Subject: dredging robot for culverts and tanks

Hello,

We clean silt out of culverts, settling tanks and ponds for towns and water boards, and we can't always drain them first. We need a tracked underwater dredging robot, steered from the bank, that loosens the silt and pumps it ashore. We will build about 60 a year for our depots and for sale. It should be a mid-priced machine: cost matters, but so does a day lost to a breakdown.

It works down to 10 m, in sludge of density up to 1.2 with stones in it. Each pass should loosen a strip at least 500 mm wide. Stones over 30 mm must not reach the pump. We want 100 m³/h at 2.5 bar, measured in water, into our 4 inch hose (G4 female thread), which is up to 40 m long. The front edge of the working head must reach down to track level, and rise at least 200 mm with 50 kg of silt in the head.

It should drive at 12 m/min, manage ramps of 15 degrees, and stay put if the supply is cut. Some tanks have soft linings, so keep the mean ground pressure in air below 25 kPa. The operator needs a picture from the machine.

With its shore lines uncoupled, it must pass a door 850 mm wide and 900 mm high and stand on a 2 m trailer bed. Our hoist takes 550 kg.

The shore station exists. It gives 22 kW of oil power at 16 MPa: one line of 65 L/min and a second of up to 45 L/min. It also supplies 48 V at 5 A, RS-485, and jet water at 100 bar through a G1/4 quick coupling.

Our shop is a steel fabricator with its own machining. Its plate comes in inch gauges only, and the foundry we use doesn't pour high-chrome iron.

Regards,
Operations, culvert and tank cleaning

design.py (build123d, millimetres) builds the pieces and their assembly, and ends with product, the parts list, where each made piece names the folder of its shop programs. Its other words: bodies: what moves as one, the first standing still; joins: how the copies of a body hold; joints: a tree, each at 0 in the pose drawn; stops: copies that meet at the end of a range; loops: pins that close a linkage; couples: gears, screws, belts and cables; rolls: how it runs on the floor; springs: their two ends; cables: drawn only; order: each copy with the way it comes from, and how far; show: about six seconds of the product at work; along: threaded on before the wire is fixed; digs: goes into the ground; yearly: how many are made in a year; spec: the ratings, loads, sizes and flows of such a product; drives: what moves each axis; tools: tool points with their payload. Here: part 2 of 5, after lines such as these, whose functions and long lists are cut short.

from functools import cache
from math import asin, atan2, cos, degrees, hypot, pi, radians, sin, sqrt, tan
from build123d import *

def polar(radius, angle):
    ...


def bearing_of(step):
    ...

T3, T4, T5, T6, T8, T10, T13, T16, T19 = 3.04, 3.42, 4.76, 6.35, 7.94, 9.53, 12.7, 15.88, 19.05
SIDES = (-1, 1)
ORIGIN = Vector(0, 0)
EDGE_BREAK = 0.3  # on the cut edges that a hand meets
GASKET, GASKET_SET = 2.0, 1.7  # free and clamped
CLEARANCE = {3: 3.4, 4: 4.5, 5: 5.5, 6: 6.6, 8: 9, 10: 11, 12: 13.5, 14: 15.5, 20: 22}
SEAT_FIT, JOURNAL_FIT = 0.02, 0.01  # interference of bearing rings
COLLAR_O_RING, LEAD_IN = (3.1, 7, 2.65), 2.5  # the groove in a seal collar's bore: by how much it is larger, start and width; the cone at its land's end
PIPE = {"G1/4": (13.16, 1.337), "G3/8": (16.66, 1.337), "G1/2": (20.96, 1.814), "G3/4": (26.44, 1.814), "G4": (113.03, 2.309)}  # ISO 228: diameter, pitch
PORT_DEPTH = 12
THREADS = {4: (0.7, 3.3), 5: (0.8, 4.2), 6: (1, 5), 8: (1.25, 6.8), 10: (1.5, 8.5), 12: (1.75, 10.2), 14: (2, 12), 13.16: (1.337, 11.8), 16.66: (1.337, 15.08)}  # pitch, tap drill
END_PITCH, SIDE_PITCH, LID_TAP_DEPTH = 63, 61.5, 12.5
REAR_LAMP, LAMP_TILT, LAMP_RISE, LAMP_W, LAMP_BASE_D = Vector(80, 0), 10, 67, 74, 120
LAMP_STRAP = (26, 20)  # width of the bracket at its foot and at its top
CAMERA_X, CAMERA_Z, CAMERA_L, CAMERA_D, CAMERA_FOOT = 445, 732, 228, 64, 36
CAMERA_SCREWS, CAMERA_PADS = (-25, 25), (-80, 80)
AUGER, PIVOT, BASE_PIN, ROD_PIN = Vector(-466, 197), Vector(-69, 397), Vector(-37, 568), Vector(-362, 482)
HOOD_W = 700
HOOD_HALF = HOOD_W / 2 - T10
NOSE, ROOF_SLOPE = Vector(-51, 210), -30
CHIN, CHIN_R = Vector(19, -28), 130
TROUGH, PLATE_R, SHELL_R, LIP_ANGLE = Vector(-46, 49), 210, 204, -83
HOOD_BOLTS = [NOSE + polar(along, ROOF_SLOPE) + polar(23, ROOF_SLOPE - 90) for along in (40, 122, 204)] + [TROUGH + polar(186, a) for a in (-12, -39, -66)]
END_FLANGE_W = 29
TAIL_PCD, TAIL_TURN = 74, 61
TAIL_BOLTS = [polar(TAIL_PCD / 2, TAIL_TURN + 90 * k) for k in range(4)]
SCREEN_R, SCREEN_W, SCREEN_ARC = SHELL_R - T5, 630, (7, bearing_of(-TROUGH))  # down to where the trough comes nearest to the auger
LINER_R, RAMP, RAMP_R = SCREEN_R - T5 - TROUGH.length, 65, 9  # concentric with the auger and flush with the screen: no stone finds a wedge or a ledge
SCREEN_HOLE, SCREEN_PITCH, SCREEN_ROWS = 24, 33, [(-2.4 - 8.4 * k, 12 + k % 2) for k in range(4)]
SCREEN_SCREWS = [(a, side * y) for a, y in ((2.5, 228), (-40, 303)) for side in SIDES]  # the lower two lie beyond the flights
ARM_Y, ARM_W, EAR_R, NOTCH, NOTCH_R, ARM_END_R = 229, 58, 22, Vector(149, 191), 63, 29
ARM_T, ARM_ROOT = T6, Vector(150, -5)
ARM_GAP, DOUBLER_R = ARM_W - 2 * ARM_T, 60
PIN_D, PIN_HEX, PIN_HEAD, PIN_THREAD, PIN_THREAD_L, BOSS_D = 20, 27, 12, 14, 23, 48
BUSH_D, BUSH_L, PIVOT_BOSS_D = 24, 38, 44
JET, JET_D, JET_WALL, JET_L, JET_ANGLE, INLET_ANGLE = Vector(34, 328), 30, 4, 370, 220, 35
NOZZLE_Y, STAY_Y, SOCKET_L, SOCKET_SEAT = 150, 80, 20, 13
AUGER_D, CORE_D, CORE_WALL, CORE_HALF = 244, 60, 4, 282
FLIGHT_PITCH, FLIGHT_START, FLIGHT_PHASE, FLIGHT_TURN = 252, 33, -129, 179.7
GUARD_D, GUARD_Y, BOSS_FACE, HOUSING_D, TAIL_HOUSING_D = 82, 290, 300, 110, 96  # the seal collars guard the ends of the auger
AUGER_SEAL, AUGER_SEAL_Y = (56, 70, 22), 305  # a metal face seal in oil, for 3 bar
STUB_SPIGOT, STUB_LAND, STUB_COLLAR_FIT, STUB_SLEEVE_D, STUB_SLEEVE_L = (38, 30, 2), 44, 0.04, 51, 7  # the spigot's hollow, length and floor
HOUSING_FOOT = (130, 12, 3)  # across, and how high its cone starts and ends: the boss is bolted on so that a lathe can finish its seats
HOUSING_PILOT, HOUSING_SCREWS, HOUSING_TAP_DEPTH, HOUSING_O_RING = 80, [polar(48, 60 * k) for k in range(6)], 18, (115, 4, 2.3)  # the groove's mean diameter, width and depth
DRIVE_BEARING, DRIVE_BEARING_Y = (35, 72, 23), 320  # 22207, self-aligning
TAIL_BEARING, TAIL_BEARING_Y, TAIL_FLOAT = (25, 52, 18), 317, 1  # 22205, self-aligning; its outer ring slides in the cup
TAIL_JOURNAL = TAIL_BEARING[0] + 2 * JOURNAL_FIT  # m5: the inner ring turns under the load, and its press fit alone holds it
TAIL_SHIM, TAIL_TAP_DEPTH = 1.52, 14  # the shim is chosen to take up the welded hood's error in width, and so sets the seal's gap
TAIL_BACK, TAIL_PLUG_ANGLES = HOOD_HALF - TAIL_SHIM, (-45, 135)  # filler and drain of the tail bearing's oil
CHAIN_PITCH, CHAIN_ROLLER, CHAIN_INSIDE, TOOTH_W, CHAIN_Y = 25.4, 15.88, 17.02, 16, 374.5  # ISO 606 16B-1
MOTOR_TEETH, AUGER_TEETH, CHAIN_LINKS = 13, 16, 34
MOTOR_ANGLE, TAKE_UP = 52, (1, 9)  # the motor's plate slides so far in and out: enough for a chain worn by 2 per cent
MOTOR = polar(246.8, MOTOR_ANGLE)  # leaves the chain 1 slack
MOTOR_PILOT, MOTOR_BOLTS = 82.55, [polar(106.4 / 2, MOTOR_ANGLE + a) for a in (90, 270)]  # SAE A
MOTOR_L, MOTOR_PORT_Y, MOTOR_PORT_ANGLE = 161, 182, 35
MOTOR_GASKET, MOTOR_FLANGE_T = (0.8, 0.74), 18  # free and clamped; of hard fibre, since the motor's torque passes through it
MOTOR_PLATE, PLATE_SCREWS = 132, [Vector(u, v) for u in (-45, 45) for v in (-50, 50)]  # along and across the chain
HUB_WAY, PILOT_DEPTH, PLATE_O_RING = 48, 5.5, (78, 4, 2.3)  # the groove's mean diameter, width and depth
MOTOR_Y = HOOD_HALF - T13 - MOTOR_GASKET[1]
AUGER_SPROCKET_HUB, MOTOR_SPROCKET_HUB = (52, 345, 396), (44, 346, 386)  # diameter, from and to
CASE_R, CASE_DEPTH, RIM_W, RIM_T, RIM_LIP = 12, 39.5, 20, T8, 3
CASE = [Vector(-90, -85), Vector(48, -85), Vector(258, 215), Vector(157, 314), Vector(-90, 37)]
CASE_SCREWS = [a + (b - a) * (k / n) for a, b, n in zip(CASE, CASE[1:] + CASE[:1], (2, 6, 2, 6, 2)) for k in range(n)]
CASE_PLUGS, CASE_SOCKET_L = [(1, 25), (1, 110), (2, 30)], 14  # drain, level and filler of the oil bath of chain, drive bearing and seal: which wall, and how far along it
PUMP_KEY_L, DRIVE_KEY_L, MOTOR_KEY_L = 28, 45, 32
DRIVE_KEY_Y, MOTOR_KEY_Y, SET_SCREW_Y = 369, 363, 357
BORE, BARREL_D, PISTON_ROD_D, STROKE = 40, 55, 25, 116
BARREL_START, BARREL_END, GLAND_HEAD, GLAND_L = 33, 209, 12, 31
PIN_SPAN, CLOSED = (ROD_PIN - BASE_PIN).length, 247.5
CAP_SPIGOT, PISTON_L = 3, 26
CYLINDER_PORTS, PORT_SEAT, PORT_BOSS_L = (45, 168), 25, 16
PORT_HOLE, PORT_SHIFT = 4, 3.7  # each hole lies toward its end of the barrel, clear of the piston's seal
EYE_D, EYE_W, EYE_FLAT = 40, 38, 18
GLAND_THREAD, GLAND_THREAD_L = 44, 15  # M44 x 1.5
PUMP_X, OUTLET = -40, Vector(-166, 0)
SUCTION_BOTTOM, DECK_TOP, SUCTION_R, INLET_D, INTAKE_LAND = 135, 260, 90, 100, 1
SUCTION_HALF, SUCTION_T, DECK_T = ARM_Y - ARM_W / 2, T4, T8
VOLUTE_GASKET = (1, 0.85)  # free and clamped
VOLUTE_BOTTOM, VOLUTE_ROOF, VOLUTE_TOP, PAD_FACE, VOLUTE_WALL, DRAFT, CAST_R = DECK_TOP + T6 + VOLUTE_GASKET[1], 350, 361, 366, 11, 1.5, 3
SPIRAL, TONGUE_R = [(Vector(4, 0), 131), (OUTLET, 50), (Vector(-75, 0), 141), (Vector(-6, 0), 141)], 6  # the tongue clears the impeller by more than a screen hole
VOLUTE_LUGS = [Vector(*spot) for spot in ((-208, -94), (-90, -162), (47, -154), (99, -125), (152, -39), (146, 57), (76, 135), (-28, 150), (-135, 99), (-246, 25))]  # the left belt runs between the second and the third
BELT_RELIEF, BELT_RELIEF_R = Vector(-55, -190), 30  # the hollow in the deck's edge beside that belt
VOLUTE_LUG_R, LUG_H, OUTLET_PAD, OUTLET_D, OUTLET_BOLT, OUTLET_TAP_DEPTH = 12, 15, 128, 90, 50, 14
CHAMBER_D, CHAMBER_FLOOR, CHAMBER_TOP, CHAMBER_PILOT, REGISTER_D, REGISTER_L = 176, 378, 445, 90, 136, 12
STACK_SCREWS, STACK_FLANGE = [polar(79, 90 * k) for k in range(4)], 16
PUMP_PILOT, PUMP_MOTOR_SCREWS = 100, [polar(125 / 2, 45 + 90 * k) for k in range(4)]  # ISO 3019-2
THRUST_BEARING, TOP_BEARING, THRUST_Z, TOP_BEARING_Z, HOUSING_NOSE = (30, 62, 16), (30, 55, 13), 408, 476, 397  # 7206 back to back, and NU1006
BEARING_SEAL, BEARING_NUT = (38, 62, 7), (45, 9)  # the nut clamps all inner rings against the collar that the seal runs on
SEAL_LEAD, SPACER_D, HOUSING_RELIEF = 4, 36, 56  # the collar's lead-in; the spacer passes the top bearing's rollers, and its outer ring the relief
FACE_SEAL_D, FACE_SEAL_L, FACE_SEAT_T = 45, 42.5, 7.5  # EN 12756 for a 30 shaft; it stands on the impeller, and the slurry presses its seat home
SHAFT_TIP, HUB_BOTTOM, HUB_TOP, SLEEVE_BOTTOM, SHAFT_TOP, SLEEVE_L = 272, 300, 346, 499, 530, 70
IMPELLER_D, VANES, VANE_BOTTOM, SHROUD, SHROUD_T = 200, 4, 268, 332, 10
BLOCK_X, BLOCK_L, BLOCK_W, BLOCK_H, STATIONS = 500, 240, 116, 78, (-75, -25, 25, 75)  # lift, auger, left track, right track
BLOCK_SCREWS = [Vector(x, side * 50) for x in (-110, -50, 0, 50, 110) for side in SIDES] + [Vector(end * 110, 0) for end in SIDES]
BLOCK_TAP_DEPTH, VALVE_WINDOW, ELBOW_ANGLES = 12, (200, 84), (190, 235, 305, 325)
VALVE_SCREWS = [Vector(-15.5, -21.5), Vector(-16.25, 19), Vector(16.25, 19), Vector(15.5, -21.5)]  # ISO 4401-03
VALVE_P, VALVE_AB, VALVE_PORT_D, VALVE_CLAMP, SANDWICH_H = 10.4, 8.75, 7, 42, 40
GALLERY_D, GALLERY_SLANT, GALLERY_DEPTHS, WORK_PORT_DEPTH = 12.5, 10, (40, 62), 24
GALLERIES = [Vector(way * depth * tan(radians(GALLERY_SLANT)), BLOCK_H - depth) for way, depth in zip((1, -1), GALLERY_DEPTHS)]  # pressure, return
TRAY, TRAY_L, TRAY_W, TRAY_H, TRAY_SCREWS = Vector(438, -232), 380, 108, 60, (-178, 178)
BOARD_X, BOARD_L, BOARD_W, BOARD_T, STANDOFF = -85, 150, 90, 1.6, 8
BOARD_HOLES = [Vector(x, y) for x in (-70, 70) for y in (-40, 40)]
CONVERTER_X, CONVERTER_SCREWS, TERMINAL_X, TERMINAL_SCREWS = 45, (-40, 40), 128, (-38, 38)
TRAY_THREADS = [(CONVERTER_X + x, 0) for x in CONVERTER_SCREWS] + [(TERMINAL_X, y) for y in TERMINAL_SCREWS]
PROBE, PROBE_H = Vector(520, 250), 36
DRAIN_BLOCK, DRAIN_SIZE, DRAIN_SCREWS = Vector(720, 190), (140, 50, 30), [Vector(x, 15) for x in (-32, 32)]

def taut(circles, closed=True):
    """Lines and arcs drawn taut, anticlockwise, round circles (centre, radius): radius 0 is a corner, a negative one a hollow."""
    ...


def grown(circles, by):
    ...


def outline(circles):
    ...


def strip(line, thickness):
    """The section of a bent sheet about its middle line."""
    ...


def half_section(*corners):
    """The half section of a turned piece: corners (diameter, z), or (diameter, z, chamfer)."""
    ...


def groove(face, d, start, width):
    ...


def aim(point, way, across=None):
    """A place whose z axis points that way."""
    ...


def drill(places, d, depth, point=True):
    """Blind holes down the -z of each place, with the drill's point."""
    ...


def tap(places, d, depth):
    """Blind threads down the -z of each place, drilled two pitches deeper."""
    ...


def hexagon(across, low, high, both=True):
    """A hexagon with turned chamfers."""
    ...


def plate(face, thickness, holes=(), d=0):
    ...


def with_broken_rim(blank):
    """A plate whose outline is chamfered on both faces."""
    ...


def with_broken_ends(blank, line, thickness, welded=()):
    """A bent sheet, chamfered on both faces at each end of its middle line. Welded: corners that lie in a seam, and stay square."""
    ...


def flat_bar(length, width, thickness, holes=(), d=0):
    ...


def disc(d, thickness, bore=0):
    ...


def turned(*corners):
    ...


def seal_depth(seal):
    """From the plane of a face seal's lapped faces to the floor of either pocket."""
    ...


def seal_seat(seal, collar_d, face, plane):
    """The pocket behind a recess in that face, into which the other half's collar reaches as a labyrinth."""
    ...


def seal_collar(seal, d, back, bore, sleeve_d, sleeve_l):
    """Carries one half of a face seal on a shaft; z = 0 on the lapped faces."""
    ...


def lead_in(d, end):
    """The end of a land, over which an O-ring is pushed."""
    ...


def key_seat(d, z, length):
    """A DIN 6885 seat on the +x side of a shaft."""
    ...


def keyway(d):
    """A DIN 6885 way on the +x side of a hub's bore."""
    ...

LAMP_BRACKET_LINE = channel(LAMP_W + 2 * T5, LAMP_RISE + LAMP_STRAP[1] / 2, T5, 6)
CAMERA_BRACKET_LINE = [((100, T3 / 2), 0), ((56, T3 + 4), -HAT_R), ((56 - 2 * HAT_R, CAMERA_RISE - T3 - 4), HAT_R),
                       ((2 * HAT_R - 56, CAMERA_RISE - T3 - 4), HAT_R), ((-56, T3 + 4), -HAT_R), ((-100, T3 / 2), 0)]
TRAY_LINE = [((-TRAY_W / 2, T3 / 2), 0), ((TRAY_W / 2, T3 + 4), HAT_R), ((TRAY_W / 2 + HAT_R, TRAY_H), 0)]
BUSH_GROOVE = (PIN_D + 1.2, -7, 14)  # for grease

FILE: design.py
def make_bush():
    bore, outside = PIN_D + 0.08, BUSH_D + 0.05  # pressing closes the bore by 0.04
    return turned((bore, -BUSH_L / 2, 0.5), (outside, -BUSH_L / 2, 0.5), (outside, BUSH_L / 2, 0.5), (bore, BUSH_L / 2, 0.5), *groove(bore, *BUSH_GROOVE)[::-1])


def make_lamp_base():
    with BuildPart() as piece:
        with BuildSketch():
            Circle(LAMP_BASE_D / 2)
            Circle(CLEARANCE[8] / 2, mode=Mode.SUBTRACT)
            with GridLocations(0, 2 * END_PITCH, 1, 2):  # room for the next lid bolts
                Circle(12, mode=Mode.SUBTRACT)
        extrude(amount=T5)
    return piece.part


def make_lamp_bracket():
    foot, top = (width / 2 for width in LAMP_STRAP)
    with BuildPart() as piece:
        extrude(strip(LAMP_BRACKET_LINE, T5), foot, both=True)
        with BuildSketch(Plane.YZ):
            add(outline([((-1, foot), 0), ((-1, -foot), 0), ((14, -foot), 0), ((LAMP_RISE, 0), top), ((14, foot), 0)]))
        extrude(amount=LAMP_W, both=True, mode=Mode.INTERSECT)
        with Locations(aim((0, LAMP_RISE, 0), (1, 0, 0))):
            Hole(CLEARANCE[6] / 2)
        with Locations(aim((0, 0, 0), (0, -1, 0))):
            Hole(CLEARANCE[8] / 2, T5 + 1)
    return piece.part


def make_camera_bracket():
    with BuildPart() as piece:
        extrude(strip(CAMERA_BRACKET_LINE, T3), 18, both=True)
        for screw, spots in ((6, CAMERA_SCREWS), (8, CAMERA_PADS)):
            with Locations(*[aim((x, 0, 0), (0, 1, 0)) for x in spots]):
                Hole(CLEARANCE[screw] / 2)
    return piece.part


def make_lamp():
    with BuildPart() as piece:
        revolve(half_section((0, -18), (66, -18, 2), (70, 14), (78, 62), (104, 66), (104, 78, 2), (68, 78), (68, 68), (0, 68)), Axis.Z)
        Cylinder(8, LAMP_W, rotation=(0, 90, 0))
        with Locations((0, -22, -18)):
            Cylinder(6, 16)
        with Locations((0, 0, 78)), PolarLocations(43, 6):
            Cylinder(3.5, 3)
        drill([aim((side * LAMP_W / 2, 0, 0), (side, 0, 0)) for side in SIDES], 6, 12)
    return piece.part


def make_lamp_glass():
    with BuildPart() as piece:
        Cylinder(34, 4, align=(Align.CENTER, Align.CENTER, Align.MIN))
        with Locations((0, 0, 4)), PolarLocations(21, 6):
            Cone(9, 6, 3, align=(Align.CENTER, Align.CENTER, Align.MIN))
    return piece.part


def make_camera():
    half = CAMERA_L / 2
    with BuildPart() as piece:
        revolve(half_section((0, -half), (CAMERA_D, -half, 3), (CAMERA_D, half - 20), (76, half - 20, 1), (76, half, 2), (46, half), (46, half - 6), (0, half - 6)), Axis.Z)
        with Locations((0, 8 - CAMERA_FOOT, 0)):
            Box(24, 16, 80)
        with Locations((0, -18, -half)):
            Cylinder(6, 16)
        with Locations((0, 0, half)), PolarLocations(31, 6):
            Cylinder(3, 4)
        drill([aim((0, -CAMERA_FOOT, z), (0, -1, 0)) for z in CAMERA_SCREWS], 6, 12)
    return piece.part


def make_camera_window():
    return disc(46, 4)


def gallery_feeds():
    """Where each station's P and T drillings start, and how deep they run."""
    return [(aim((x + way * VALVE_P, 0, BLOCK_H), (0, -way * sin(radians(GALLERY_SLANT)), cos(radians(GALLERY_SLANT)))), depth) for x in STATIONS for way, depth in zip((1, -1), GALLERY_DEPTHS)]


WORK_PORTS = [aim((x, side * BLOCK_W / 2, BLOCK_H - WORK_PORT_DEPTH), (0, side, 0), (1, 0, 0)) for x in STATIONS for side in SIDES]
END_PORTS = [aim((end * BLOCK_L / 2, spot.X, spot.Y), (end, 0, 0), (0, 1, 0)) for end in SIDES for spot in GALLERIES]


def make_manifold():
    with BuildPart() as piece:
        Box(BLOCK_L, BLOCK_W, BLOCK_H, align=(Align.CENTER, Align.CENTER, Align.MIN))
        tap([Pos(spot.X, spot.Y, BLOCK_H) for spot in BLOCK_SCREWS], 6, BLOCK_TAP_DEPTH)
        with Locations(*END_PORTS[:2]):
            Hole(GALLERY_D / 2)
        for place, depth in gallery_feeds():
            drill([place * Pos(0, 0, 1)], VALVE_PORT_D, depth + 1)
        drill([Pos(x, side * VALVE_AB, BLOCK_H) for x in STATIONS for side in SIDES], VALVE_PORT_D, WORK_PORT_DEPTH + 1)
        drill(WORK_PORTS, 8, BLOCK_W / 2 - VALVE_AB + 2)
        tap(WORK_PORTS + END_PORTS, PIPE["G3/8"][0], PORT_DEPTH + 1.5)
        tap([Pos(x + spot.X, spot.Y, BLOCK_H) for x in STATIONS for spot in VALVE_SCREWS], 5, 10)
    return piece.part


DRAIN_INLETS = [Pos(x, -10, DRAIN_SIZE[2]) for x in (-54, -18, 18, 48)]
DRAIN_OUTLET = aim((DRAIN_SIZE[0] / 2, -10, 11), (1, 0, 0), (0, 1, 0))


def make_drain_block():  # gathers the case drains of the four motors
    with BuildPart() as piece:
        add(flat_bar(*DRAIN_SIZE, DRAIN_SCREWS, CLEARANCE[8]))
        drill(DRAIN_INLETS, PIPE["G1/4"][0], PORT_DEPTH + 3)
        drill([DRAIN_OUTLET], PIPE["G3/8"][0], PORT_DEPTH + 1)
        drill([DRAIN_OUTLET], 10, DRAIN_SIZE[0] - 12)
    return piece.part


def make_solenoid_valve():
    with BuildPart() as piece:
        Box(46, 70, VALVE_CLAMP, align=(Align.CENTER, Align.CENTER, Align.MIN))
        with Locations((0, 0, 23)):
            Cylinder(21, 194, rotation=(90, 0, 0))
        with Locations((0, 0, VALVE_CLAMP + 14)), GridLocations(0, 124, 1, 2):  # plugs
            Box(28, 30, 32)
        with Locations(*VALVE_SCREWS):
            Hole(CLEARANCE[5] / 2)
    return piece.part


def sandwich(cartridge_d, length):
    with BuildPart() as piece:
        add(flat_bar(46, 80, SANDWICH_H, VALVE_SCREWS, CLEARANCE[5]))
        with Locations((0, 0, SANDWICH_H / 2)):
            Cylinder(cartridge_d / 2, length, rotation=(90, 0, 0))
    return piece.part


def make_sandwich_valve():
    return sandwich(20, 110)


def make_lift_check_valve():  # a counterbalance cartridge with its free-flow check in each line
    return sandwich(22, 180)


def make_electronics_tray():  # its upright leg keeps oil off the board
    holes = [(CLEARANCE[8], [(z, 0) for z in TRAY_SCREWS]), (4.2, [(BOARD_X + spot.X, spot.Y) for spot in BOARD_HOLES]), (5.4, TRAY_THREADS)]
    with BuildPart() as piece:
        extrude(strip(TRAY_LINE, T3), TRAY_L / 2, both=True)
        for d, spots in holes:
            with Locations(*[aim((x, 0, z), (0, -1, 0)) for z, x in spots]):
                Hole(d / 2, T3 + 1)
    return piece.part


def make_driver_board():
    return flat_bar(BOARD_L, BOARD_W, BOARD_T, BOARD_HOLES, 3.2)


def flanged_unit(length, width, height, screws):
    with BuildPart() as piece:
        add(flat_bar(2 * screws[1] + 12, width, 3, [(x, 0) for x in screws], CLEARANCE[4]))
        Box(length, width, height, align=(Align.CENTER, Align.CENTER, Align.MIN))
    return piece.part


def make_converter():
    return flanged_unit(66, 74, 32, CONVERTER_SCREWS)


def make_terminal_block():
    return flanged_unit(62, 44, 40, TERMINAL_SCREWS)


def make_leak_probe():  # its float lies in a cage just above the floor
    with BuildPart() as piece:
        add(plate(Pos(14, 0) * Face.make_rect(48, 20), 6, [ORIGIN], CLEARANCE[8]))
        with Locations((36, 0, 2 - T13)):
            Cylinder(13, PROBE_H, align=(Align.CENTER, Align.CENTER, Align.MIN))
    return piece.part


# ---- Hood ----

ROOF_WAY, ROOF_UP = polar(1, ROOF_SLOPE), polar(1, ROOF_SLOPE + 90)
KNUCKLE_R = 10


def roof_knuckle():
    """The centre of the bend between roof and trough, which leaves a short flat before the rolled part."""
    start = NOSE - ROOF_UP * (KNUCKLE_R + T5 / 2) - TROUGH
    reach = hypot(SHELL_R - T5 - KNUCKLE_R + T5 / 2, 10)
    return TROUGH + start + ROOF_WAY * (sqrt(reach**2 - start.dot(ROOF_UP) ** 2) - start.dot(ROOF_WAY))


def liner_bend():
    """The centre of the bend at the top of the liner's ramp, which leans on the shell's lip and leaves a short flat before the rolled part."""
    start, way = LIP + polar(RAMP_R, RAMP - 90), polar(1, RAMP)
    reach = hypot(LINER_R + T5 + RAMP_R, 8)
    return start - way * (start.dot(way) + sqrt(reach**2 - start.cross(way).length ** 2))


LIP = TROUGH + polar(SCREEN_R, LIP_ANGLE)
LINER_LINE = [(LIP + polar(T5 / 2, RAMP + 90) - polar(T5, RAMP), 0), (liner_bend(), -RAMP_R - T5 / 2), (ORIGIN, LINER_R + T5 / 2), (polar(LINER_R + T5 / 2, SCREEN_ARC[1] - 0.1), 0)]
SHELL_LINE = [(TROUGH + polar(SHELL_R - T5 / 2, LIP_ANGLE), 0), (TROUGH, SHELL_R - T5 / 2), (roof_knuckle(), KNUCKLE_R), (NOSE - ROOF_UP * (T5 / 2) + ROOF_WAY * 2, 0)]
SCREEN_LINE = [(polar(SCREEN_R - T5 / 2, SCREEN_ARC[1]), 0), (ORIGIN, SCREEN_R - T5 / 2), (polar(SCREEN_R - T5 / 2, SCREEN_ARC[0]), 0)]
INTAKE_ARC = [degrees(asin((z - AUGER.Y - TROUGH.Y) / SHELL_R)) for z in (SUCTION_BOTTOM + SUCTION_T + INTAKE_LAND, DECK_TOP - DECK_T - INTAKE_LAND)]
CASE_CORNERS = [(corner, CASE_R) for corner in CASE]
CASE_SEAMS = [(CASE[k] + (CASE[k + 1] - CASE[k]) * 0.92 + polar(CASE_R - T3 / 2, bearing_of(CASE[k + 1] - CASE[k]) - 90), 0) for k in (1, 3)]
CASE_LINES = [[CASE_SEAMS[k], *grown([CASE_CORNERS[j] for j in corners], -T3 / 2), CASE_SEAMS[1 - k]] for k, corners in enumerate(((2, 3), (4, 0, 1)))]
ARM_CORNERS = [(ARM_ROOT, 0), (PIVOT - AUGER, ARM_END_R), (NOTCH, -NOTCH_R), (ROD_PIN - AUGER, EAR_R), (NOSE + ROOF_WAY * 6 + ROOF_UP * 3, 0), (NOSE + ROOF_WAY * 6 - ROOF_UP * 20, 0)]
ARM_CAPS = {"Arm bottom cap": (0, 14, 40), "Arm top cap": (1, 36, 4), "Ear cap": (3, 32, 8)}  # which straight of the arm, and how much of each end stays open


def hood_room(by):
    """The hood's section to the shell's middle line, grown by so much, and open far to the front."""
    return outline(grown([SHELL_LINE[1], SHELL_LINE[2], (SHELL_LINE[3][0] - ROOF_WAY * 250 - ROOF_UP * 10, 10)], by))


def hood_side():
    with BuildSketch() as side:
        add(outline([(NOSE, 0), (CHIN, CHIN_R), (CHIN + Vector(300, -CHIN_R), 0), (NOSE + ROOF_WAY * 400, 0)]))
        with Locations(TROUGH):
            Circle(PLATE_R, mode=Mode.INTERSECT)
    return side.sketch


def radial(angle, z, radius):
    return aim(polar(radius, angle) + Vector(0, 0, z), polar(1, angle))


def hood_shell_blank():
    with BuildPart() as piece:
        extrude(strip(SHELL_LINE, T5), HOOD_HALF, both=True)
        with BuildSketch():
            Polygon(TROUGH, *[TROUGH + polar(1.2 * SHELL_R, a) for a in INTAKE_ARC], align=None)
        extrude(amount=SUCTION_HALF - SUCTION_T - INTAKE_LAND, both=True, mode=Mode.SUBTRACT)
        with Locations(*[Pos(TROUGH) * radial(a, y, SHELL_R) for a, y in SCREEN_SCREWS]):
            Hole(2.5, T5 + 1)
    return piece.part


def make_hood_shell():
    return with_broken_ends(hood_shell_blank(), SHELL_LINE, T5, welded=[LIP])


def trough_liner_blank():  # from the drive plate to the end flange
    with BuildPart() as piece:
        extrude(strip(LINER_LINE, T5), HOOD_HALF - T19 / 2, both=True)
    return piece.part


def make_trough_liner():
    return with_broken_ends(trough_liner_blank(), LINER_LINE, T5)


def make_screen():
    with BuildPart() as piece:
        extrude(strip(SCREEN_LINE, T5), SCREEN_W / 2, both=True)
        with Locations(*[radial(a, (k - (count - 1) / 2) * SCREEN_PITCH, SCREEN_R) for a, count in SCREEN_ROWS for k in range(count)]):
            Hole(SCREEN_HOLE / 2, T5 + 2)
        with Locations(*[radial(a, y, SCREEN_R) for a, y in SCREEN_SCREWS]):
            Hole(3, T5 + 1)
    return piece.part


def left_plate_blank():
    with BuildPart() as piece:
        with BuildSketch():
            add(hood_side())
            for screw, spots in ((14, HOOD_BOLTS), (12, TAIL_BOLTS)):
                with Locations(*spots):
                    Circle(CLEARANCE[screw] / 2, mode=Mode.SUBTRACT)
        extrude(amount=T10)
    return piece.part


def make_left_plate():
    return with_broken_rim(left_plate_blank())


def drive_plate_blank():
    with BuildPart() as piece:
        with BuildSketch():
            add(hood_side())
            add(outline(grown(CASE_CORNERS, RIM_LIP + 1)))
            Circle(HOUSING_PILOT / 2 + 0.2, mode=Mode.SUBTRACT)
            with Locations(*HOUSING_SCREWS):
                Circle(CLEARANCE[8] / 2, mode=Mode.SUBTRACT)
            with Locations(Pos(MOTOR) * Rot(0, 0, MOTOR_ANGLE)):
                with Locations(((TAKE_UP[1] - TAKE_UP[0]) / 2, 0)):
                    SlotCenterToCenter(sum(TAKE_UP), HUB_WAY, mode=Mode.SUBTRACT)
                with Locations(*PLATE_SCREWS):
                    Circle(5, mode=Mode.SUBTRACT)
        extrude(amount=T10)
    return piece.part


def make_drive_plate():
    return with_broken_rim(drive_plate_blank())


PLATE_BOLTS = [spot.rotate(Axis.Z, -MOTOR_ANGLE) for spot in MOTOR_BOLTS]


def motor_plate_blank():
    with BuildPart() as piece:
        with BuildSketch():
            with Locations(((TAKE_UP[0] - TAKE_UP[1]) / 2, 0)):
                RectangleRounded(MOTOR_PLATE, MOTOR_PLATE, 12)
                with Locations(*PLATE_SCREWS):
                    SlotCenterToCenter(sum(TAKE_UP), CLEARANCE[10], mode=Mode.SUBTRACT)
            Circle(HUB_WAY / 2, mode=Mode.SUBTRACT)
        extrude(amount=T13)
    return piece.part


def make_motor_plate():  # slides along x on the drive plate to tension the chain, sealed by its O-ring
    mean, width, depth = PLATE_O_RING
    with BuildPart() as piece:
        add(motor_plate_blank())
        add(disc(mean + width, depth, mean - width), mode=Mode.SUBTRACT)
        drill([Pos(0, 0, T13)], MOTOR_PILOT + 0.05, PILOT_DEPTH, point=False)
        with Locations(*PLATE_BOLTS):
            Hole(6)
    return piece.part


def make_end_flange():
    inner = [(TROUGH, SHELL_R - T5 - END_FLANGE_W), (roof_knuckle() + Vector(-40, -14), 12), (NOSE - ROOF_UP * (T5 + END_FLANGE_W + 1) - ROOF_WAY * 250, 1)]
    with BuildPart() as piece:
        with BuildSketch():
            add(hood_room(-T5 / 2))
            add(outline(inner), mode=Mode.SUBTRACT)
            Polygon(TROUGH, TROUGH + polar(400, -73), TROUGH + Vector(400, 0), NOSE + ROOF_WAY * 16 + ROOF_UP * 100, NOSE + ROOF_WAY * 16 - ROOF_UP * 60, align=None, mode=Mode.INTERSECT)
            with Locations(*HOOD_BOLTS):
                Circle(7, mode=Mode.SUBTRACT)
        extrude(amount=T19)
    return piece.part


def arm_plate_blank():
    with BuildPart() as piece:
        with BuildSketch():
            add(outline(ARM_CORNERS))
            add(hood_room(T5 / 2), mode=Mode.SUBTRACT)
            with Locations(ROD_PIN - AUGER):
                Circle(PIN_D / 2, mode=Mode.SUBTRACT)
            with Locations(PIVOT - AUGER):
                Circle(PIVOT_BOSS_D / 2 - 3.8, mode=Mode.SUBTRACT)
        extrude(amount=ARM_T)
    return piece.part


def make_arm_plate():
    return with_broken_rim(arm_plate_blank())

def make_neck_doubler():  # inside each arm plate, where the cylinder's whole moment passes under the notch
    with BuildPart() as piece:
        with BuildSketch():
            with Locations(NOTCH - ROOF_UP * (NOTCH_R + 10)):
                Circle(DOUBLER_R)
            with Locations(NOTCH):
                Circle(NOTCH_R + 1, mode=Mode.SUBTRACT)
            add(outline(ARM_CORNERS), mode=Mode.INTERSECT)
            add(hood_room(T5 / 2), mode=Mode.SUBTRACT)
        extrude(amount=T19)
    return piece.part


def arm_cap_span(name):
    k, lead, trail = ARM_CAPS[name]
    edge = [e for e in taut(ARM_CORNERS) if e.geom_type == GeomType.LINE][k]
    return edge @ 0 + (edge % 0) * lead, edge @ 1 - (edge % 0) * trail


def arm_cap(name):
    start, end = arm_cap_span(name)
    return flat_bar(round((end - start).length), ARM_GAP, T3)


def make_arm_bottom_cap():
    return arm_cap("Arm bottom cap")


def make_arm_top_cap():
    return arm_cap("Arm top cap")


def make_ear_cap():
    return arm_cap("Ear cap")


def make_pivot_boss():
    side = [(BUSH_D, ARM_W / 2, 1), (PIVOT_BOSS_D - 8, ARM_W / 2, 1), (PIVOT_BOSS_D - 8, ARM_GAP / 2), (PIVOT_BOSS_D, ARM_GAP / 2)]
    return turned(*[(d, -z, *c) for d, z, *c in side], *side[::-1])


def shell_back(z):
    """How far from the pump's axis the back of the shell lies at that height."""
    return AUGER.X + TROUGH.X + sqrt(SHELL_R**2 - (z - AUGER.Y - TROUGH.Y) ** 2) - PUMP_X


SUCTION_SIDE, SUCTION_BEND = SUCTION_HALF - SUCTION_T / 2, 8 + SUCTION_T / 2
SUCTION_LINE = [((-320, -SUCTION_SIDE), 0), ((-232, SUCTION_BEND - SUCTION_SIDE), SUCTION_BEND), (ORIGIN, SUCTION_R), ((-232, SUCTION_SIDE - SUCTION_BEND), SUCTION_BEND), ((-320, SUCTION_SIDE), 0)]
SUCTION_H = DECK_TOP - DECK_T - SUCTION_BOTTOM - SUCTION_T


def make_suction_wall():
    with BuildPart() as piece:
        extrude(strip(SUCTION_LINE, SUCTION_T), SUCTION_H)
        with Locations((AUGER.X + TROUGH.X - PUMP_X, 0, AUGER.Y + TROUGH.Y - SUCTION_BOTTOM - SUCTION_T)):
            Cylinder(SHELL_R, HOOD_W, rotation=(90, 0, 0), mode=Mode.SUBTRACT)
    return piece.part


def suction_floor_blank():
    front = shell_back(SUCTION_BOTTOM + SUCTION_T)
    return plate(outline([((front, -SUCTION_HALF), 0), *grown(SUCTION_LINE[1:4], SUCTION_T / 2), ((front, SUCTION_HALF), 0)]), SUCTION_T)


def make_suction_floor():  # its upper edges lie in welds
    with BuildPart() as piece:
        add(suction_floor_blank())
        chamfer(piece.edges().group_by(Axis.Z)[0], EDGE_BREAK)
    return piece.part


def pump_deck_blank():
    front, (left, right) = shell_back(DECK_TOP - DECK_T), grown(SUCTION_LINE[1:4:2], SUCTION_T / 2)
    lugs = [(lug, VOLUTE_LUG_R + 1) for lug in VOLUTE_LUGS]
    edge = [((front, -SUCTION_HALF), 0), left, ((-150, -234), -62), lugs[1], (BELT_RELIEF, -BELT_RELIEF_R), *lugs[2:8], ((-110, 220), -62), right, ((front, SUCTION_HALF), 0)]
    with BuildPart() as piece:
        add(plate(outline(edge), DECK_T, VOLUTE_LUGS, 8))
        Hole(INLET_D / 2 + 5)
    return piece.part


def make_pump_deck():
    return with_broken_rim(pump_deck_blank())


def case_port(wall, along):
    heading = bearing_of(CASE[wall + 1] - CASE[wall])
    return aim(CASE[wall] + polar(along, heading) + polar(CASE_R, heading - 90) + Vector(0, 0, CASE_DEPTH / 2), polar(1, heading - 90))


CASE_PORTS = [case_port(*plug) for plug in CASE_PLUGS]


def case_wall(line, ports):
    with BuildPart() as piece:
        extrude(strip(line, T3), CASE_DEPTH)
        with Locations(*ports):
            Hole(6, T3 + 1)
    return piece.part


def make_case_top_wall():
    return case_wall(CASE_LINES[0], CASE_PORTS[2:])


def make_case_bottom_wall():
    return case_wall(CASE_LINES[1], CASE_PORTS[:2])


def make_case_socket():
    return weld_socket(CASE_SOCKET_L)


def case_ring():
    inside = outline(CASE_CORNERS).outer_wire().offset_2d(RIM_LIP - RIM_W - 2, kind=Kind.INTERSECTION)
    return outline(grown(CASE_CORNERS, RIM_LIP)) - Face(inside)


def case_rim_blank():
    return plate(case_ring(), RIM_T, CASE_SCREWS, 6)


def make_case_rim():
    return with_broken_rim(case_rim_blank())


def make_case_gasket():
    return plate(case_ring(), GASKET, CASE_SCREWS, CLEARANCE[6])


def case_cover_blank():
    return plate(outline(grown(CASE_CORNERS, RIM_LIP)), T3, CASE_SCREWS, CLEARANCE[6])


def make_case_cover():
    return with_broken_rim(case_cover_blank())


def make_jet_stay():
    with BuildPart() as piece:
        with BuildSketch():
            Polygon(NOSE + ROOF_WAY * 4, NOSE + ROOF_WAY * 40, JET + Vector(14, -5), JET + Vector(-14, 5), align=None)
            with Locations(JET):
                Circle(JET_D / 2, mode=Mode.SUBTRACT)
        extrude(amount=T8)
    return piece.part


JET_SOCKETS = [aim(polar(SOCKET_SEAT, angle) + Vector(0, 0, z), polar(1, angle), (0, 0, 1)) for angle, z in ((JET_ANGLE, NOZZLE_Y), (JET_ANGLE, -NOZZLE_Y), (INLET_ANGLE, 0))]


def make_jet_pipe():
    with BuildPart() as piece:
        with BuildSketch():
            Circle(JET_D / 2)
            Circle(JET_D / 2 - JET_WALL, mode=Mode.SUBTRACT)
        extrude(amount=JET_L / 2, both=True)
        drill([place * Pos(0, 0, 3) for place in JET_SOCKETS], 22, 3, point=False)
        drill(JET_SOCKETS, 9, 5)
    return piece.part


def make_pipe_cap():
    return disc(JET_D, T5)


def weld_socket(length):
    d = PIPE["G1/4"][0]
    return turned((d, 0), (21.8, 0, 0.5), (21.8, length, 1), (d, length))


def make_jet_socket():
    return weld_socket(SOCKET_L)


def make_nozzle_adapter():
    d = PIPE["G1/4"][0]
    with BuildPart() as piece:
        Cylinder(d / 2, PORT_DEPTH - 1, align=(Align.CENTER, Align.CENTER, Align.MAX))
        add(hexagon(22, 0, 20))
        with Locations((0, 0, 20)):
            Cylinder(d / 2, PORT_DEPTH + 3, align=(Align.CENTER, Align.CENTER, Align.MIN))
        Hole(3.5)
    return piece.part


def make_water_inlet():  # the plug half of a quick coupling for the jet water
    with BuildPart() as piece:
        revolve(half_section((0, 1 - PORT_DEPTH), (PIPE["G1/4"][0], 1 - PORT_DEPTH), (PIPE["G1/4"][0], 10), *groove(12, 9.5, 22, 4), (12, 35, 1), (0, 35)), Axis.Z)
        add(hexagon(22, 0, 14))
        Hole(3.5)
    return piece.part


def make_nozzle_inlet():
    with BuildPart() as piece:
        add(hexagon(24, 0, 12))
        with Locations((0, 0, 12)):
            Cylinder(14, 10, align=(Align.CENTER, Align.CENTER, Align.MIN))
        Hole(PIPE["G1/4"][0] / 2)
    return piece.part


def make_nozzle():
    with BuildPart() as piece:
        revolve(half_section((28, 12), (40, 12, 3), (40, 30), (23, 96, 2), (10, 96), (4, 88), (14, 22), (28, 22)), Axis.Z)
        with PolarLocations(0, 10), Locations(aim((17.4, 0, 57), (-0.125, 0, 1))):  # grip flutes
            Cylinder(2, 60, mode=Mode.SUBTRACT)
    return piece.part


# ---- Auger ----

def make_auger_tube():
    with BuildPart() as piece:
        with BuildSketch():
            Circle(CORE_D / 2)
            Circle(CORE_D / 2 - CORE_WALL, mode=Mode.SUBTRACT)
        extrude(amount=CORE_HALF, both=True)
    return piece.part


def flight_face(radii, way):
    """One face of a flight in a plane through the axis: the sheet lies steeper near the tube."""
    return Edge.make_spline([Vector(r, 0, way * T5 / 2 * hypot(1, FLIGHT_PITCH / (2 * pi * r))) for r in radii])


def flight(lefthand):
    """Half a turn less the weld's root gap: two pressings are welded into each flight"""
    radii = [CORE_D / 2 + (AUGER_D - CORE_D) / 2 * (k / 6) ** 1.5 for k in range(7)]
    upper, lower = flight_face(radii, 1), flight_face(radii, -1)
    section = Face(Wire([upper, Edge.make_line(upper @ 1, lower @ 1), lower, Edge.make_line(lower @ 0, upper @ 0)]))
    with BuildPart() as piece:
        sweep(section, Edge.make_helix(FLIGHT_PITCH, FLIGHT_PITCH * FLIGHT_TURN / 360, AUGER_D / 2, lefthand=lefthand), is_frenet=True)
    return piece.part


def make_left_flight():
    return flight(False)


def make_right_flight():
    return flight(True)


def make_paddle():
    return flat_bar((AUGER_D - CORE_D) / 2, 2 * FLIGHT_START + 8, T5)


STUB_NECK = GUARD_Y - CORE_HALF
TAIL_LAND_END = AUGER_SEAL_Y + STUB_SLEEVE_L + LEAD_IN - CORE_HALF
TAIL_PLUGS = [radial(angle, TAIL_BACK - TAIL_BEARING_Y - TAIL_BEARING[2] / 2, TAIL_HOUSING_D / 2) for angle in TAIL_PLUG_ANGLES]
TAIL_PLUG_DEPTHS = (14, (TAIL_HOUSING_D - TAIL_BEARING[1]) / 2 + 1)  # of their threads and their ways


def stub(land_end, *steps):
    """A stub shaft, z = 0 at the end of the tube: the hollow spigot, a neck that keeps the weld from the seal collar, the collar's land, then its steps."""
    spigot, neck, land = CORE_D - 2 * CORE_WALL - 0.2, CORE_D - 1, STUB_LAND + STUB_COLLAR_FIT
    hollow, length, floor = STUB_SPIGOT
    return half_section((0, -floor), (hollow, -floor), (hollow, -length), (spigot, -length, 1.5), (spigot, 0), (neck, 0, 1), (neck, STUB_NECK, 0.5), (land, STUB_NECK), *lead_in(land, land_end), *steps)


def centre_hole(end):
    return [(8 * tan(radians(30)), end), (0, end - 4)]


def make_drive_stub():
    d, seat, end = DRIVE_BEARING[0] + JOURNAL_FIT, DRIVE_BEARING_Y - CORE_HALF, AUGER_SPROCKET_HUB[2] - 1 - CORE_HALF
    past = seat + DRIVE_BEARING[2]
    with BuildPart() as piece:
        revolve(stub(seat, (d, seat), *groove(d, 33, past, 1.6), (d - 0.06, past + 2), (d - 0.06, end, 1), *centre_hole(end)), Axis.Z)  # DIN 471 35 x 1.5
        extrude(key_seat(35, DRIVE_KEY_Y - CORE_HALF, DRIVE_KEY_L), 10, mode=Mode.SUBTRACT)
    return piece.part


def make_tail_stub():
    d, seat = TAIL_JOURNAL, TAIL_BEARING_Y - CORE_HALF
    shoulder, end = TAIL_BEARING[0] + 7, seat + TAIL_BEARING[2]
    with BuildPart() as piece:
        revolve(stub(TAIL_LAND_END, (shoulder, TAIL_LAND_END), (shoulder, seat), (d, seat), (d, end, 1), *centre_hole(end)), Axis.Z)
    return piece.part


def make_seal_collar():  # pressed on a stub once that is ground
    return seal_collar(AUGER_SEAL, GUARD_D, AUGER_SEAL_Y - GUARD_Y, STUB_LAND, STUB_SLEEVE_D, STUB_SLEEVE_L)


def drive_housing_blank():
    """As it leaves the lathe; z = 0 on the face toward the auger."""
    seat, plane, shoulder, back, end = DRIVE_BEARING[1] - SEAT_FIT, *(y - BOSS_FACE for y in (AUGER_SEAL_Y, DRIVE_BEARING_Y, HOOD_HALF, HOOD_W / 2))
    (foot, cone, rim), way = HOUSING_FOOT, DRIVE_BEARING[1] - 9
    return turned((HOUSING_D, 0, 3), (HOUSING_D, back - cone), (foot, back - rim), (foot, back), (HOUSING_PILOT, back), (HOUSING_PILOT, end, 1), (seat, end, 1),
                  *groove(seat, 75, shoulder + DRIVE_BEARING[2], 2.65)[::-1], (seat, shoulder), (way, shoulder), (way, plane + seal_depth(AUGER_SEAL)),  # DIN 472 72 x 2.5
                  *seal_seat(AUGER_SEAL, GUARD_D, 0, plane)[::-1])


def make_drive_housing():
    (mean, width, depth), back = HOUSING_O_RING, HOOD_HALF - BOSS_FACE
    with BuildPart() as piece:
        add(drive_housing_blank())
        with Locations((0, 0, back - depth)):
            add(disc(mean + width, depth, mean - width), mode=Mode.SUBTRACT)
        tap([Pos(spot.X, spot.Y, back) for spot in HOUSING_SCREWS], 8, HOUSING_TAP_DEPTH)
    return piece.part


def make_tail_housing():  # a closed cup full of oil; z = 0 on its back
    seat, length, plane, mouth = TAIL_BEARING[1] + SEAT_FIT, *(TAIL_BACK - y for y in (BOSS_FACE, AUGER_SEAL_Y, TAIL_BEARING_Y))
    floor = mouth - TAIL_BEARING[2] - TAIL_FLOAT
    with BuildPart() as piece:
        revolve(half_section((0, 0), (TAIL_HOUSING_D, 0, 1), (TAIL_HOUSING_D, length, 3), *seal_seat(AUGER_SEAL, GUARD_D, length, plane), (seat, mouth, 2), (seat, floor), (0, floor)), Axis.Z)
        tap([aim(polar(TAIL_PCD / 2, 90 * k), (0, 0, -1)) for k in range(4)], 12, TAIL_TAP_DEPTH)
        drill(TAIL_PLUGS, 10, TAIL_PLUG_DEPTHS[0], point=False)
        drill(TAIL_PLUGS, THREADS[10][1], TAIL_PLUG_DEPTHS[1])
    return piece.part


def make_tail_shim():
    return plate(Face(Wire.make_circle(TAIL_HOUSING_D / 2 - 1)), TAIL_SHIM, TAIL_BOLTS, CLEARANCE[12])


def make_tail_bearing_outer():  # the oil enters by its groove and three holes
    _, outside, width = TAIL_BEARING
    with BuildPart() as piece:
        add(outer_ring(*TAIL_BEARING))
        with Locations((0, 0, width / 2 - 2)):
            add(disc(outside + 1, 4, outside - 2), mode=Mode.SUBTRACT)
        drill([radial(120 * k, width / 2, outside / 2) for k in range(3)], 2, 10, point=False)
    return piece.part


def pitch_radius(teeth):
    return CHAIN_PITCH / 2 / sin(pi / teeth)


def chain_teeth(teeth):
    """ISO 606 teeth, with a roller's seat on +x."""
    step, corners = 360 / teeth, []
    for k in range(teeth):
        corners += [(polar(pitch_radius(teeth), k * step), -CHAIN_ROLLER / 2 - 0.22), (polar(pitch_radius(teeth) + 3, (k + 0.5) * step), 2)]
    return outline(corners)


def chain_sprocket(teeth, d, hub, start, end):
    """z = 0 in the middle of the teeth."""
    with BuildPart() as piece:
        extrude(chain_teeth(teeth), TOOTH_W / 2, both=True)
        revolve(half_section((0, start - CHAIN_Y), (hub, start - CHAIN_Y, 1), (hub, end - CHAIN_Y, 1), (0, end - CHAIN_Y)), Axis.Z)
        Hole(d / 2)
        extrude(keyway(d), 50, both=True, mode=Mode.SUBTRACT)
        with Locations(aim((0, hub / 2, SET_SCREW_Y - CHAIN_Y), (0, 1, 0))):
            Hole(3, hub / 2)
    return piece.part


def make_auger_sprocket():
    return chain_sprocket(AUGER_TEETH, 35, *AUGER_SPROCKET_HUB)


def make_motor_sprocket():
    return chain_sprocket(MOTOR_TEETH, 25, *MOTOR_SPROCKET_HUB)


CHAIN_WHEELS = [(ORIGIN, pitch_radius(AUGER_TEETH)), (MOTOR, pitch_radius(MOTOR_TEETH))]


def chain_rollers():
    """One pitch apart, from the middle of the slack run."""
    edges = taut(CHAIN_WHEELS)
    line, along, spots = Wire(edges), edges[0].length + edges[1].length / 2, []
    for _ in range(CHAIN_LINKS):
        spots.append(line @ (along / line.length % 1))
        along += CHAIN_PITCH**2 / (line @ ((along + CHAIN_PITCH) / line.length % 1) - spots[-1]).length
    return spots


def make_chain():
    band = outline(grown(CHAIN_WHEELS, 10)) - outline(grown(CHAIN_WHEELS, -10))
    with BuildPart() as piece:
        for side in SIDES:
            extrude(Pos(0, 0, side * (CHAIN_INSIDE / 2 + 3.5)) * band, 3.5, both=True)
        with Locations(*chain_rollers()):
            Cylinder(CHAIN_ROLLER / 2, CHAIN_INSIDE + 1)
    return piece.part


MOTOR_PORTS = [Rot(0, 0, MOTOR_PORT_ANGLE) * aim((52, across, MOTOR_Y - MOTOR_PORT_Y), (1, 0, 0), (0, 0, 1)) for across in (-19, 19)]
MOTOR_DRAIN = aim((0, 48, 43), (0, 1, 0), (1, 0, 0))


MOTOR_FLANGE = [(MOTOR_BOLTS[0], 12), (ORIGIN, 47), (MOTOR_BOLTS[1], 12), (ORIGIN, 47)]


def make_motor_gasket():
    with BuildPart() as piece:
        add(plate(outline(MOTOR_FLANGE), MOTOR_GASKET[0], MOTOR_BOLTS, CLEARANCE[12]))
        Hole(MOTOR_PILOT / 2 + 0.2)
    return piece.part


def make_auger_motor():
    with BuildPart() as piece:
        extrude(outline(MOTOR_FLANGE), MOTOR_FLANGE_T)
        revolve(half_section((25.1, -6), (MOTOR_PILOT, -6), (MOTOR_PILOT, 0), (80, 0), (80, 75), (100, 81), *groove(100, 98.5, MOTOR_L - 16, 1), (100, MOTOR_L, 3), (0, MOTOR_L), (0, 60), (25.1, 60)), Axis.Z)
        with Locations(Rot(0, 0, MOTOR_PORT_ANGLE) * Pos(37, 0, MOTOR_Y - MOTOR_PORT_Y)):
            Box(30, 68, 28)
        with Locations(MOTOR_DRAIN):
            Cylinder(12, 12, align=(Align.CENTER, Align.CENTER, Align.MAX))
        with Locations((0, 0, MOTOR_L)), PolarLocations(34, 7):
            add(hexagon(15, 0, 8, both=False))
        with Locations((0, 0, MOTOR_L)):  # the plug in the end cover
            add(hexagon(17, 0, 6, both=False))
        with Locations(*MOTOR_BOLTS):
            Cylinder(CLEARANCE[12] / 2, 2 * MOTOR_FLANGE_T, mode=Mode.SUBTRACT)
        Cylinder(12.55, 120, mode=Mode.SUBTRACT)
        drill(MOTOR_PORTS, PIPE["G1/2"][0], PORT_DEPTH + 3)
        drill([MOTOR_DRAIN], PIPE["G1/4"][0], PORT_DEPTH + 3)
    return piece.part


def motor_shaft(inside, outside, key_at, key_length, collar=()):
    with BuildPart() as piece:
        revolve(half_section((0, -inside), (25, -inside), *collar, (25, outside, 1), (0, outside)), Axis.Z)
        extrude(key_seat(25, key_at, key_length), 10, mode=Mode.SUBTRACT)
    return piece.part


def make_auger_motor_shaft():
    return motor_shaft(59.8, 54, MOTOR_KEY_Y - MOTOR_Y, MOTOR_KEY_L)


# ---- Lift cylinders: z along the axis, x along the pins, the ports toward +y ----

PISTON_START = BARREL_START + CAP_SPIGOT + PIN_SPAN - CLOSED
ROD_SHOULDER = PISTON_START + PISTON_L
BARREL_PORTS = [aim((0, PORT_SEAT, z), (0, 1, 0), (0, 0, -1)) for z in CYLINDER_PORTS]
BARREL_HOLES = [Pos(0, 0, way * PORT_SHIFT) * place for way, place in zip(SIDES, BARREL_PORTS)]


def make_barrel():
    relief = BARREL_END - GLAND_THREAD_L
    with BuildPart() as piece:
        revolve(half_section((BORE, BARREL_START), (BARREL_D, BARREL_START, 2), (BARREL_D, BARREL_END, 0.5), (GLAND_THREAD, BARREL_END), (GLAND_THREAD, relief), (GLAND_THREAD + 0.5, relief),
                             (GLAND_THREAD + 0.5, relief - 3), (BORE + 1.5, relief - 3), (BORE, relief - 5)), Axis.Z)
        drill([place * Pos(0, 0, 3) for place in BARREL_PORTS], 22, 3, point=False)
        drill(BARREL_HOLES, PORT_HOLE, 7)
    return piece.part


def make_cylinder_cap():
    return turned((0, EYE_FLAT), (28, EYE_FLAT), (BARREL_D - 2, BARREL_START - 2), (BARREL_D - 2, BARREL_START), (BORE - 0.2, BARREL_START), (BORE - 0.2, BARREL_START + CAP_SPIGOT, 1), (0, BARREL_START + CAP_SPIGOT))


def make_port_boss():
    return weld_socket(PORT_BOSS_L)


def make_cylinder_eye():
    with BuildPart() as piece:
        revolve(half_section((BUSH_D, -EYE_W / 2, 0.5), (EYE_D, -EYE_W / 2, 1.5), (EYE_D, EYE_W / 2, 1.5), (BUSH_D, EYE_W / 2, 0.5)), Axis.Z)
        split(bisect_by=Plane.YZ.offset(EYE_FLAT), keep=Keep.BOTTOM)
    return piece.part


GLAND_HOLES = [polar(22.5, 45 + 90 * k) for k in range(4)]
GLAND_O_RING, GUIDE_RING, ROD_SEAL, WIPER, PISTON_SEAL = (35.8, -GLAND_L + 4, 3.3), (28, -20, 9.7), (31, -5, 5), (33, 6, 5), (32, 10, 6)  # grooves: diameter, start, width
ROD_D, WIPER_MOUTH = PISTON_ROD_D - 0.06, 30  # the rod is ground small by its chrome; the wiper stands out of the gland, as in ISO 6195


def make_gland():
    spigot, bore, (wiper, start, width) = BORE - 0.08, PISTON_ROD_D + 0.3, WIPER  # only the guide ring touches the rod
    with BuildPart() as piece:
        revolve(half_section((bore, -GLAND_L, 0.5), (spigot, -GLAND_L, 1), *groove(spigot, *GLAND_O_RING), (spigot, -GLAND_THREAD_L), (GLAND_THREAD, -GLAND_THREAD_L, 1), (GLAND_THREAD, -3), (41.6, -3), (41.6, 0),
                             (BARREL_D, 0), (BARREL_D, GLAND_HEAD, 1), (WIPER_MOUTH, GLAND_HEAD), (WIPER_MOUTH, start + width), (wiper, start + width), (wiper, start), (bore, start),
                             *groove(bore, *ROD_SEAL)[::-1], *groove(bore, *GUIDE_RING)[::-1]), Axis.Z)
        drill([Pos(spot.X, spot.Y, GLAND_HEAD) for spot in GLAND_HOLES], 4, 5)
    return piece.part


def make_piston():
    d = BORE - 0.1
    return turned((16, 0), (30, 0, 1), (30, 6), (d, 6, 0.5), *groove(d, *PISTON_SEAL), (d, PISTON_L - 6, 0.5), (30, PISTON_L - 6), (30, PISTON_L, 1), (16, PISTON_L))


def make_piston_rod():
    end = PIN_SPAN - EYE_FLAT - ROD_SHOULDER
    return turned((0, 2 - PISTON_L), (16, 2 - PISTON_L, 1.2), (16, -3), (13.6, -3), (13.6, 0), (ROD_D, 0, 1), (ROD_D, end, 2), (0, end))


def groove_seal(face, d, start, width):
    """A seal that fills most of its groove and is drawn a little into the face it presses on."""
    lip = face + (face - d) * 0.2
    return turned((d, start + 0.3), ((d + 3 * face) / 4, start + 0.3), (lip, start + width / 2), ((d + 3 * face) / 4, start + width - 0.3), (d, start + width - 0.3))


def make_rod_seal():
    return groove_seal(PISTON_ROD_D, *ROD_SEAL)


def make_wiper():
    d, start, width = WIPER
    return turned((d, start), (d, start + width), (WIPER_MOUTH - 1, start + width), (PISTON_ROD_D + 1, GLAND_HEAD + 2), (PISTON_ROD_D - 1.4, GLAND_HEAD + 2), (PISTON_ROD_D + 1, start + width - 1), (PISTON_ROD_D + 1, start))


def make_guide_ring():
    d, start, width = GUIDE_RING
    with BuildPart() as piece:
        add(turned((PISTON_ROD_D + 0.04, start + 0.1), (d, start + 0.1), (d, start + width - 0.1), (PISTON_ROD_D + 0.04, start + width - 0.1)))
        Box(d, 2, 2 * GLAND_L, align=(Align.MIN, Align.CENTER, Align.CENTER), mode=Mode.SUBTRACT)
    return piece.part


def make_piston_seal():
    return groove_seal(BORE, *PISTON_SEAL)


# ---- Slurry pump: each piece has z = 0 at its lowest seat, but the impeller on its shroud's face ----

OUTLET_SCREWS = [Vector(x * OUTLET_BOLT, y * OUTLET_BOLT) for x in SIDES for y in SIDES]
REGISTER_O_RING, PILOT_O_RING = (REGISTER_D - 4.6, -8, 4), (PUMP_PILOT - 4.6, -12, 4)
THRUST_TOP = THRUST_Z + 2 * THRUST_BEARING[2]
IMPELLER_KEY_Z, SLEEVE_KEYS_Z = 324, (514.5, 549)
TOP_BEARING_TOP, SEAT_TOP = TOP_BEARING_Z + TOP_BEARING[2], HUB_TOP + FACE_SEAL_L
LUGS = [[(lug, VOLUTE_LUG_R), (lug - lug.normalized() * 40, 20)] for lug in VOLUTE_LUGS]


def blend(piece):
    """The foundry's fillet where the last feature meets the wall, above the joint face."""
    fillet([edge for edge in piece.edges(Select.NEW) if edge.center().Z > 1], CAST_R)


def spiral():
    """The passage in plan: the tongue's tip touches the spiral's first arc and the outlet."""
    (centre, radius), (lobe, lobe_r) = grown(SPIRAL[:2], TONGUE_R)
    span = (centre - lobe).length
    along = (radius**2 - lobe_r**2 + span**2) / (2 * span)
    return outline([SPIRAL[0], (centre + Vector(-along, sqrt(radius**2 - along**2)), -TONGUE_R), *SPIRAL[1:]])


def volute_passage():
    with BuildPart() as passage:
        extrude(spiral(), VOLUTE_ROOF - VOLUTE_BOTTOM, taper=DRAFT)
        fillet(passage.faces().sort_by(Axis.Z)[-1].edges(), 14)
        with Locations(OUTLET):
            Cone(OUTLET_D / 2 + 2.8, OUTLET_D / 2 - 0.2, VOLUTE_TOP - VOLUTE_BOTTOM + 20, align=(Align.CENTER, Align.CENTER, Align.MIN))
    return passage.part


def volute_casting(stock=0):
    """The open-bottomed spiral as cast, with so much stock on the faces that are machined."""
    level, roof, passage = VOLUTE_TOP - VOLUTE_BOTTOM, VOLUTE_ROOF - VOLUTE_BOTTOM, volute_passage()
    with BuildPart() as piece:
        extrude(outline(grown(SPIRAL, VOLUTE_WALL)), level, taper=DRAFT)
        fillet(piece.faces().sort_by(Axis.Z)[-1].edges(), 30)
        with Locations((0, 0, roof + 1)):
            Cone(CHAMBER_D / 2 + 4, CHAMBER_D / 2 + 3, PAD_FACE - VOLUTE_ROOF - 1 + stock, align=(Align.CENTER, Align.CENTER, Align.MIN))
        blend(piece)
        with BuildSketch():
            with Locations(OUTLET):
                RectangleRounded(OUTLET_PAD + 6, OUTLET_PAD + 6, 16)
        extrude(amount=PAD_FACE - VOLUTE_BOTTOM + stock, taper=DRAFT)
        blend(piece)
        for lug in LUGS:
            extrude(outline(lug), LUG_H, taper=DRAFT)
            blend(piece)
        add(passage, mode=Mode.SUBTRACT)
        if stock:
            extrude(piece.faces().sort_by(Axis.Z)[0], stock)
    return piece.part


def make_volute():
    face = PAD_FACE - VOLUTE_BOTTOM
    with BuildPart() as piece:
        add(volute_casting())
        levels = piece.faces().filter_by(Plane.XY).group_by(Axis.Z)
        chamfer([edge for milled in levels[0] + levels[-1] for edge in milled.outer_wire().edges()], EDGE_BREAK)
        with Locations(*VOLUTE_LUGS):
            Hole(CLEARANCE[8] / 2)
        with Locations((0, 0, face)):
            Hole(CHAMBER_PILOT / 2, PAD_FACE - VOLUTE_ROOF + 1)
            with Locations(*STACK_SCREWS):
                Hole(4, PAD_FACE - VOLUTE_ROOF + 1)
        tap([Pos(OUTLET + spot + Vector(0, 0, face)) for spot in OUTLET_SCREWS], 8, OUTLET_TAP_DEPTH)
    return piece.part


def volute_foot(opening, thickness):
    with BuildPart() as piece:
        with BuildSketch():
            add(outline(grown(SPIRAL, VOLUTE_WALL)))
            for lug in LUGS:
                add(outline(lug))
            add(opening, mode=Mode.SUBTRACT)
            with Locations(*VOLUTE_LUGS):
                Circle(CLEARANCE[8] / 2, mode=Mode.SUBTRACT)
        extrude(amount=thickness)
    return piece.part


def make_wear_plate():
    return volute_foot(Face(Wire.make_circle(INLET_D / 2)), T6)


def make_volute_gasket():
    return volute_foot(spiral(), VOLUTE_GASKET[0])


def impeller_casting(stock=0):
    """z = 0 on the face of the shroud; the vanes and the hub hang from it."""
    with BuildPart() as piece:
        revolve(half_section((0, HUB_BOTTOM - SHROUD - stock), (44, HUB_BOTTOM - SHROUD - stock), (47, -6), (60, 0), (IMPELLER_D + 2 * stock, 0), (IMPELLER_D + 2 * stock - stock / 4, SHROUD_T),
                             (64, SHROUD_T), (60, HUB_TOP - SHROUD + stock), (0, HUB_TOP - SHROUD + stock)), Axis.Z)
        start, end = polar(44, 0), polar(IMPELLER_D / 2 - 8, 75)
        for k in range(VANES):
            with BuildSketch(Plane.XY.rotated((0, 0, 360 / VANES * k))):
                SlotArc(Edge.make_three_point_arc(start, polar(71, 34), end), 12)
            extrude(amount=VANE_BOTTOM - SHROUD - stock, taper=2)
        shroud = piece.faces().filter_by(Plane.XY).filter_by_position(Axis.Z, -0.1, 0.1)[0]
        fillet([edge for wire in shroud.inner_wires() if len(wire.edges()) > 1 for edge in wire.edges()], CAST_R)
    return piece.part


def make_impeller():
    with BuildPart() as piece:
        add(impeller_casting())
        Hole(25 / 2)
        extrude(keyway(25), 50, both=True, mode=Mode.SUBTRACT)
    return piece.part

def make_pump_shaft():  # z as on the robot, from the impeller's shoulder
    seat, slip = THRUST_BEARING[0] + JOURNAL_FIT, 25 - 0.03
    corners = [(0, SHAFT_TIP), (16, SHAFT_TIP, 1.5), (16, HUB_BOTTOM - 3), (13, HUB_BOTTOM - 3), (13, HUB_BOTTOM + 1), (slip, HUB_BOTTOM + 1, 1), (slip, HUB_TOP), (seat, HUB_TOP, 1),
               (seat, HOUSING_NOSE), (BEARING_SEAL[0] - 3.2, HOUSING_NOSE), (BEARING_SEAL[0], HOUSING_NOSE + SEAL_LEAD), (BEARING_SEAL[0], THRUST_Z), (seat, THRUST_Z), (seat, TOP_BEARING_TOP - 2), (27.6, TOP_BEARING_TOP - 2), (27.6, TOP_BEARING_TOP + 1),
               (30, TOP_BEARING_TOP + 1), (30, SLEEVE_BOTTOM, 1), (slip, SLEEVE_BOTTOM), (slip, SHAFT_TOP, 1), (0, SHAFT_TOP)]  # M30 x 1.5
    with BuildPart() as piece:
        revolve(half_section(*[(d, z - HUB_TOP, *c) for d, z, *c in corners]), Axis.Z)
        for z in (IMPELLER_KEY_Z, SLEEVE_KEYS_Z[0]):
            extrude(key_seat(25, z - HUB_TOP, PUMP_KEY_L), 10, mode=Mode.SUBTRACT)
    return piece.part


def make_impeller_washer():
    return disc(42, T6, 17)


def make_bearing_spacer():
    length = TOP_BEARING_Z - THRUST_TOP
    return turned((30.1, 0, 0.5), (SPACER_D, 0), (SPACER_D, length), (30.1, length, 0.5))


def make_coupling_sleeve():
    with BuildPart() as piece:
        revolve(half_section((25.02, 0, 0.5), (45, 0, 1), (45, SLEEVE_L, 1), (25.02, SLEEVE_L, 1)), Axis.Z)
        extrude(keyway(25), SLEEVE_L, mode=Mode.SUBTRACT)
    return piece.part
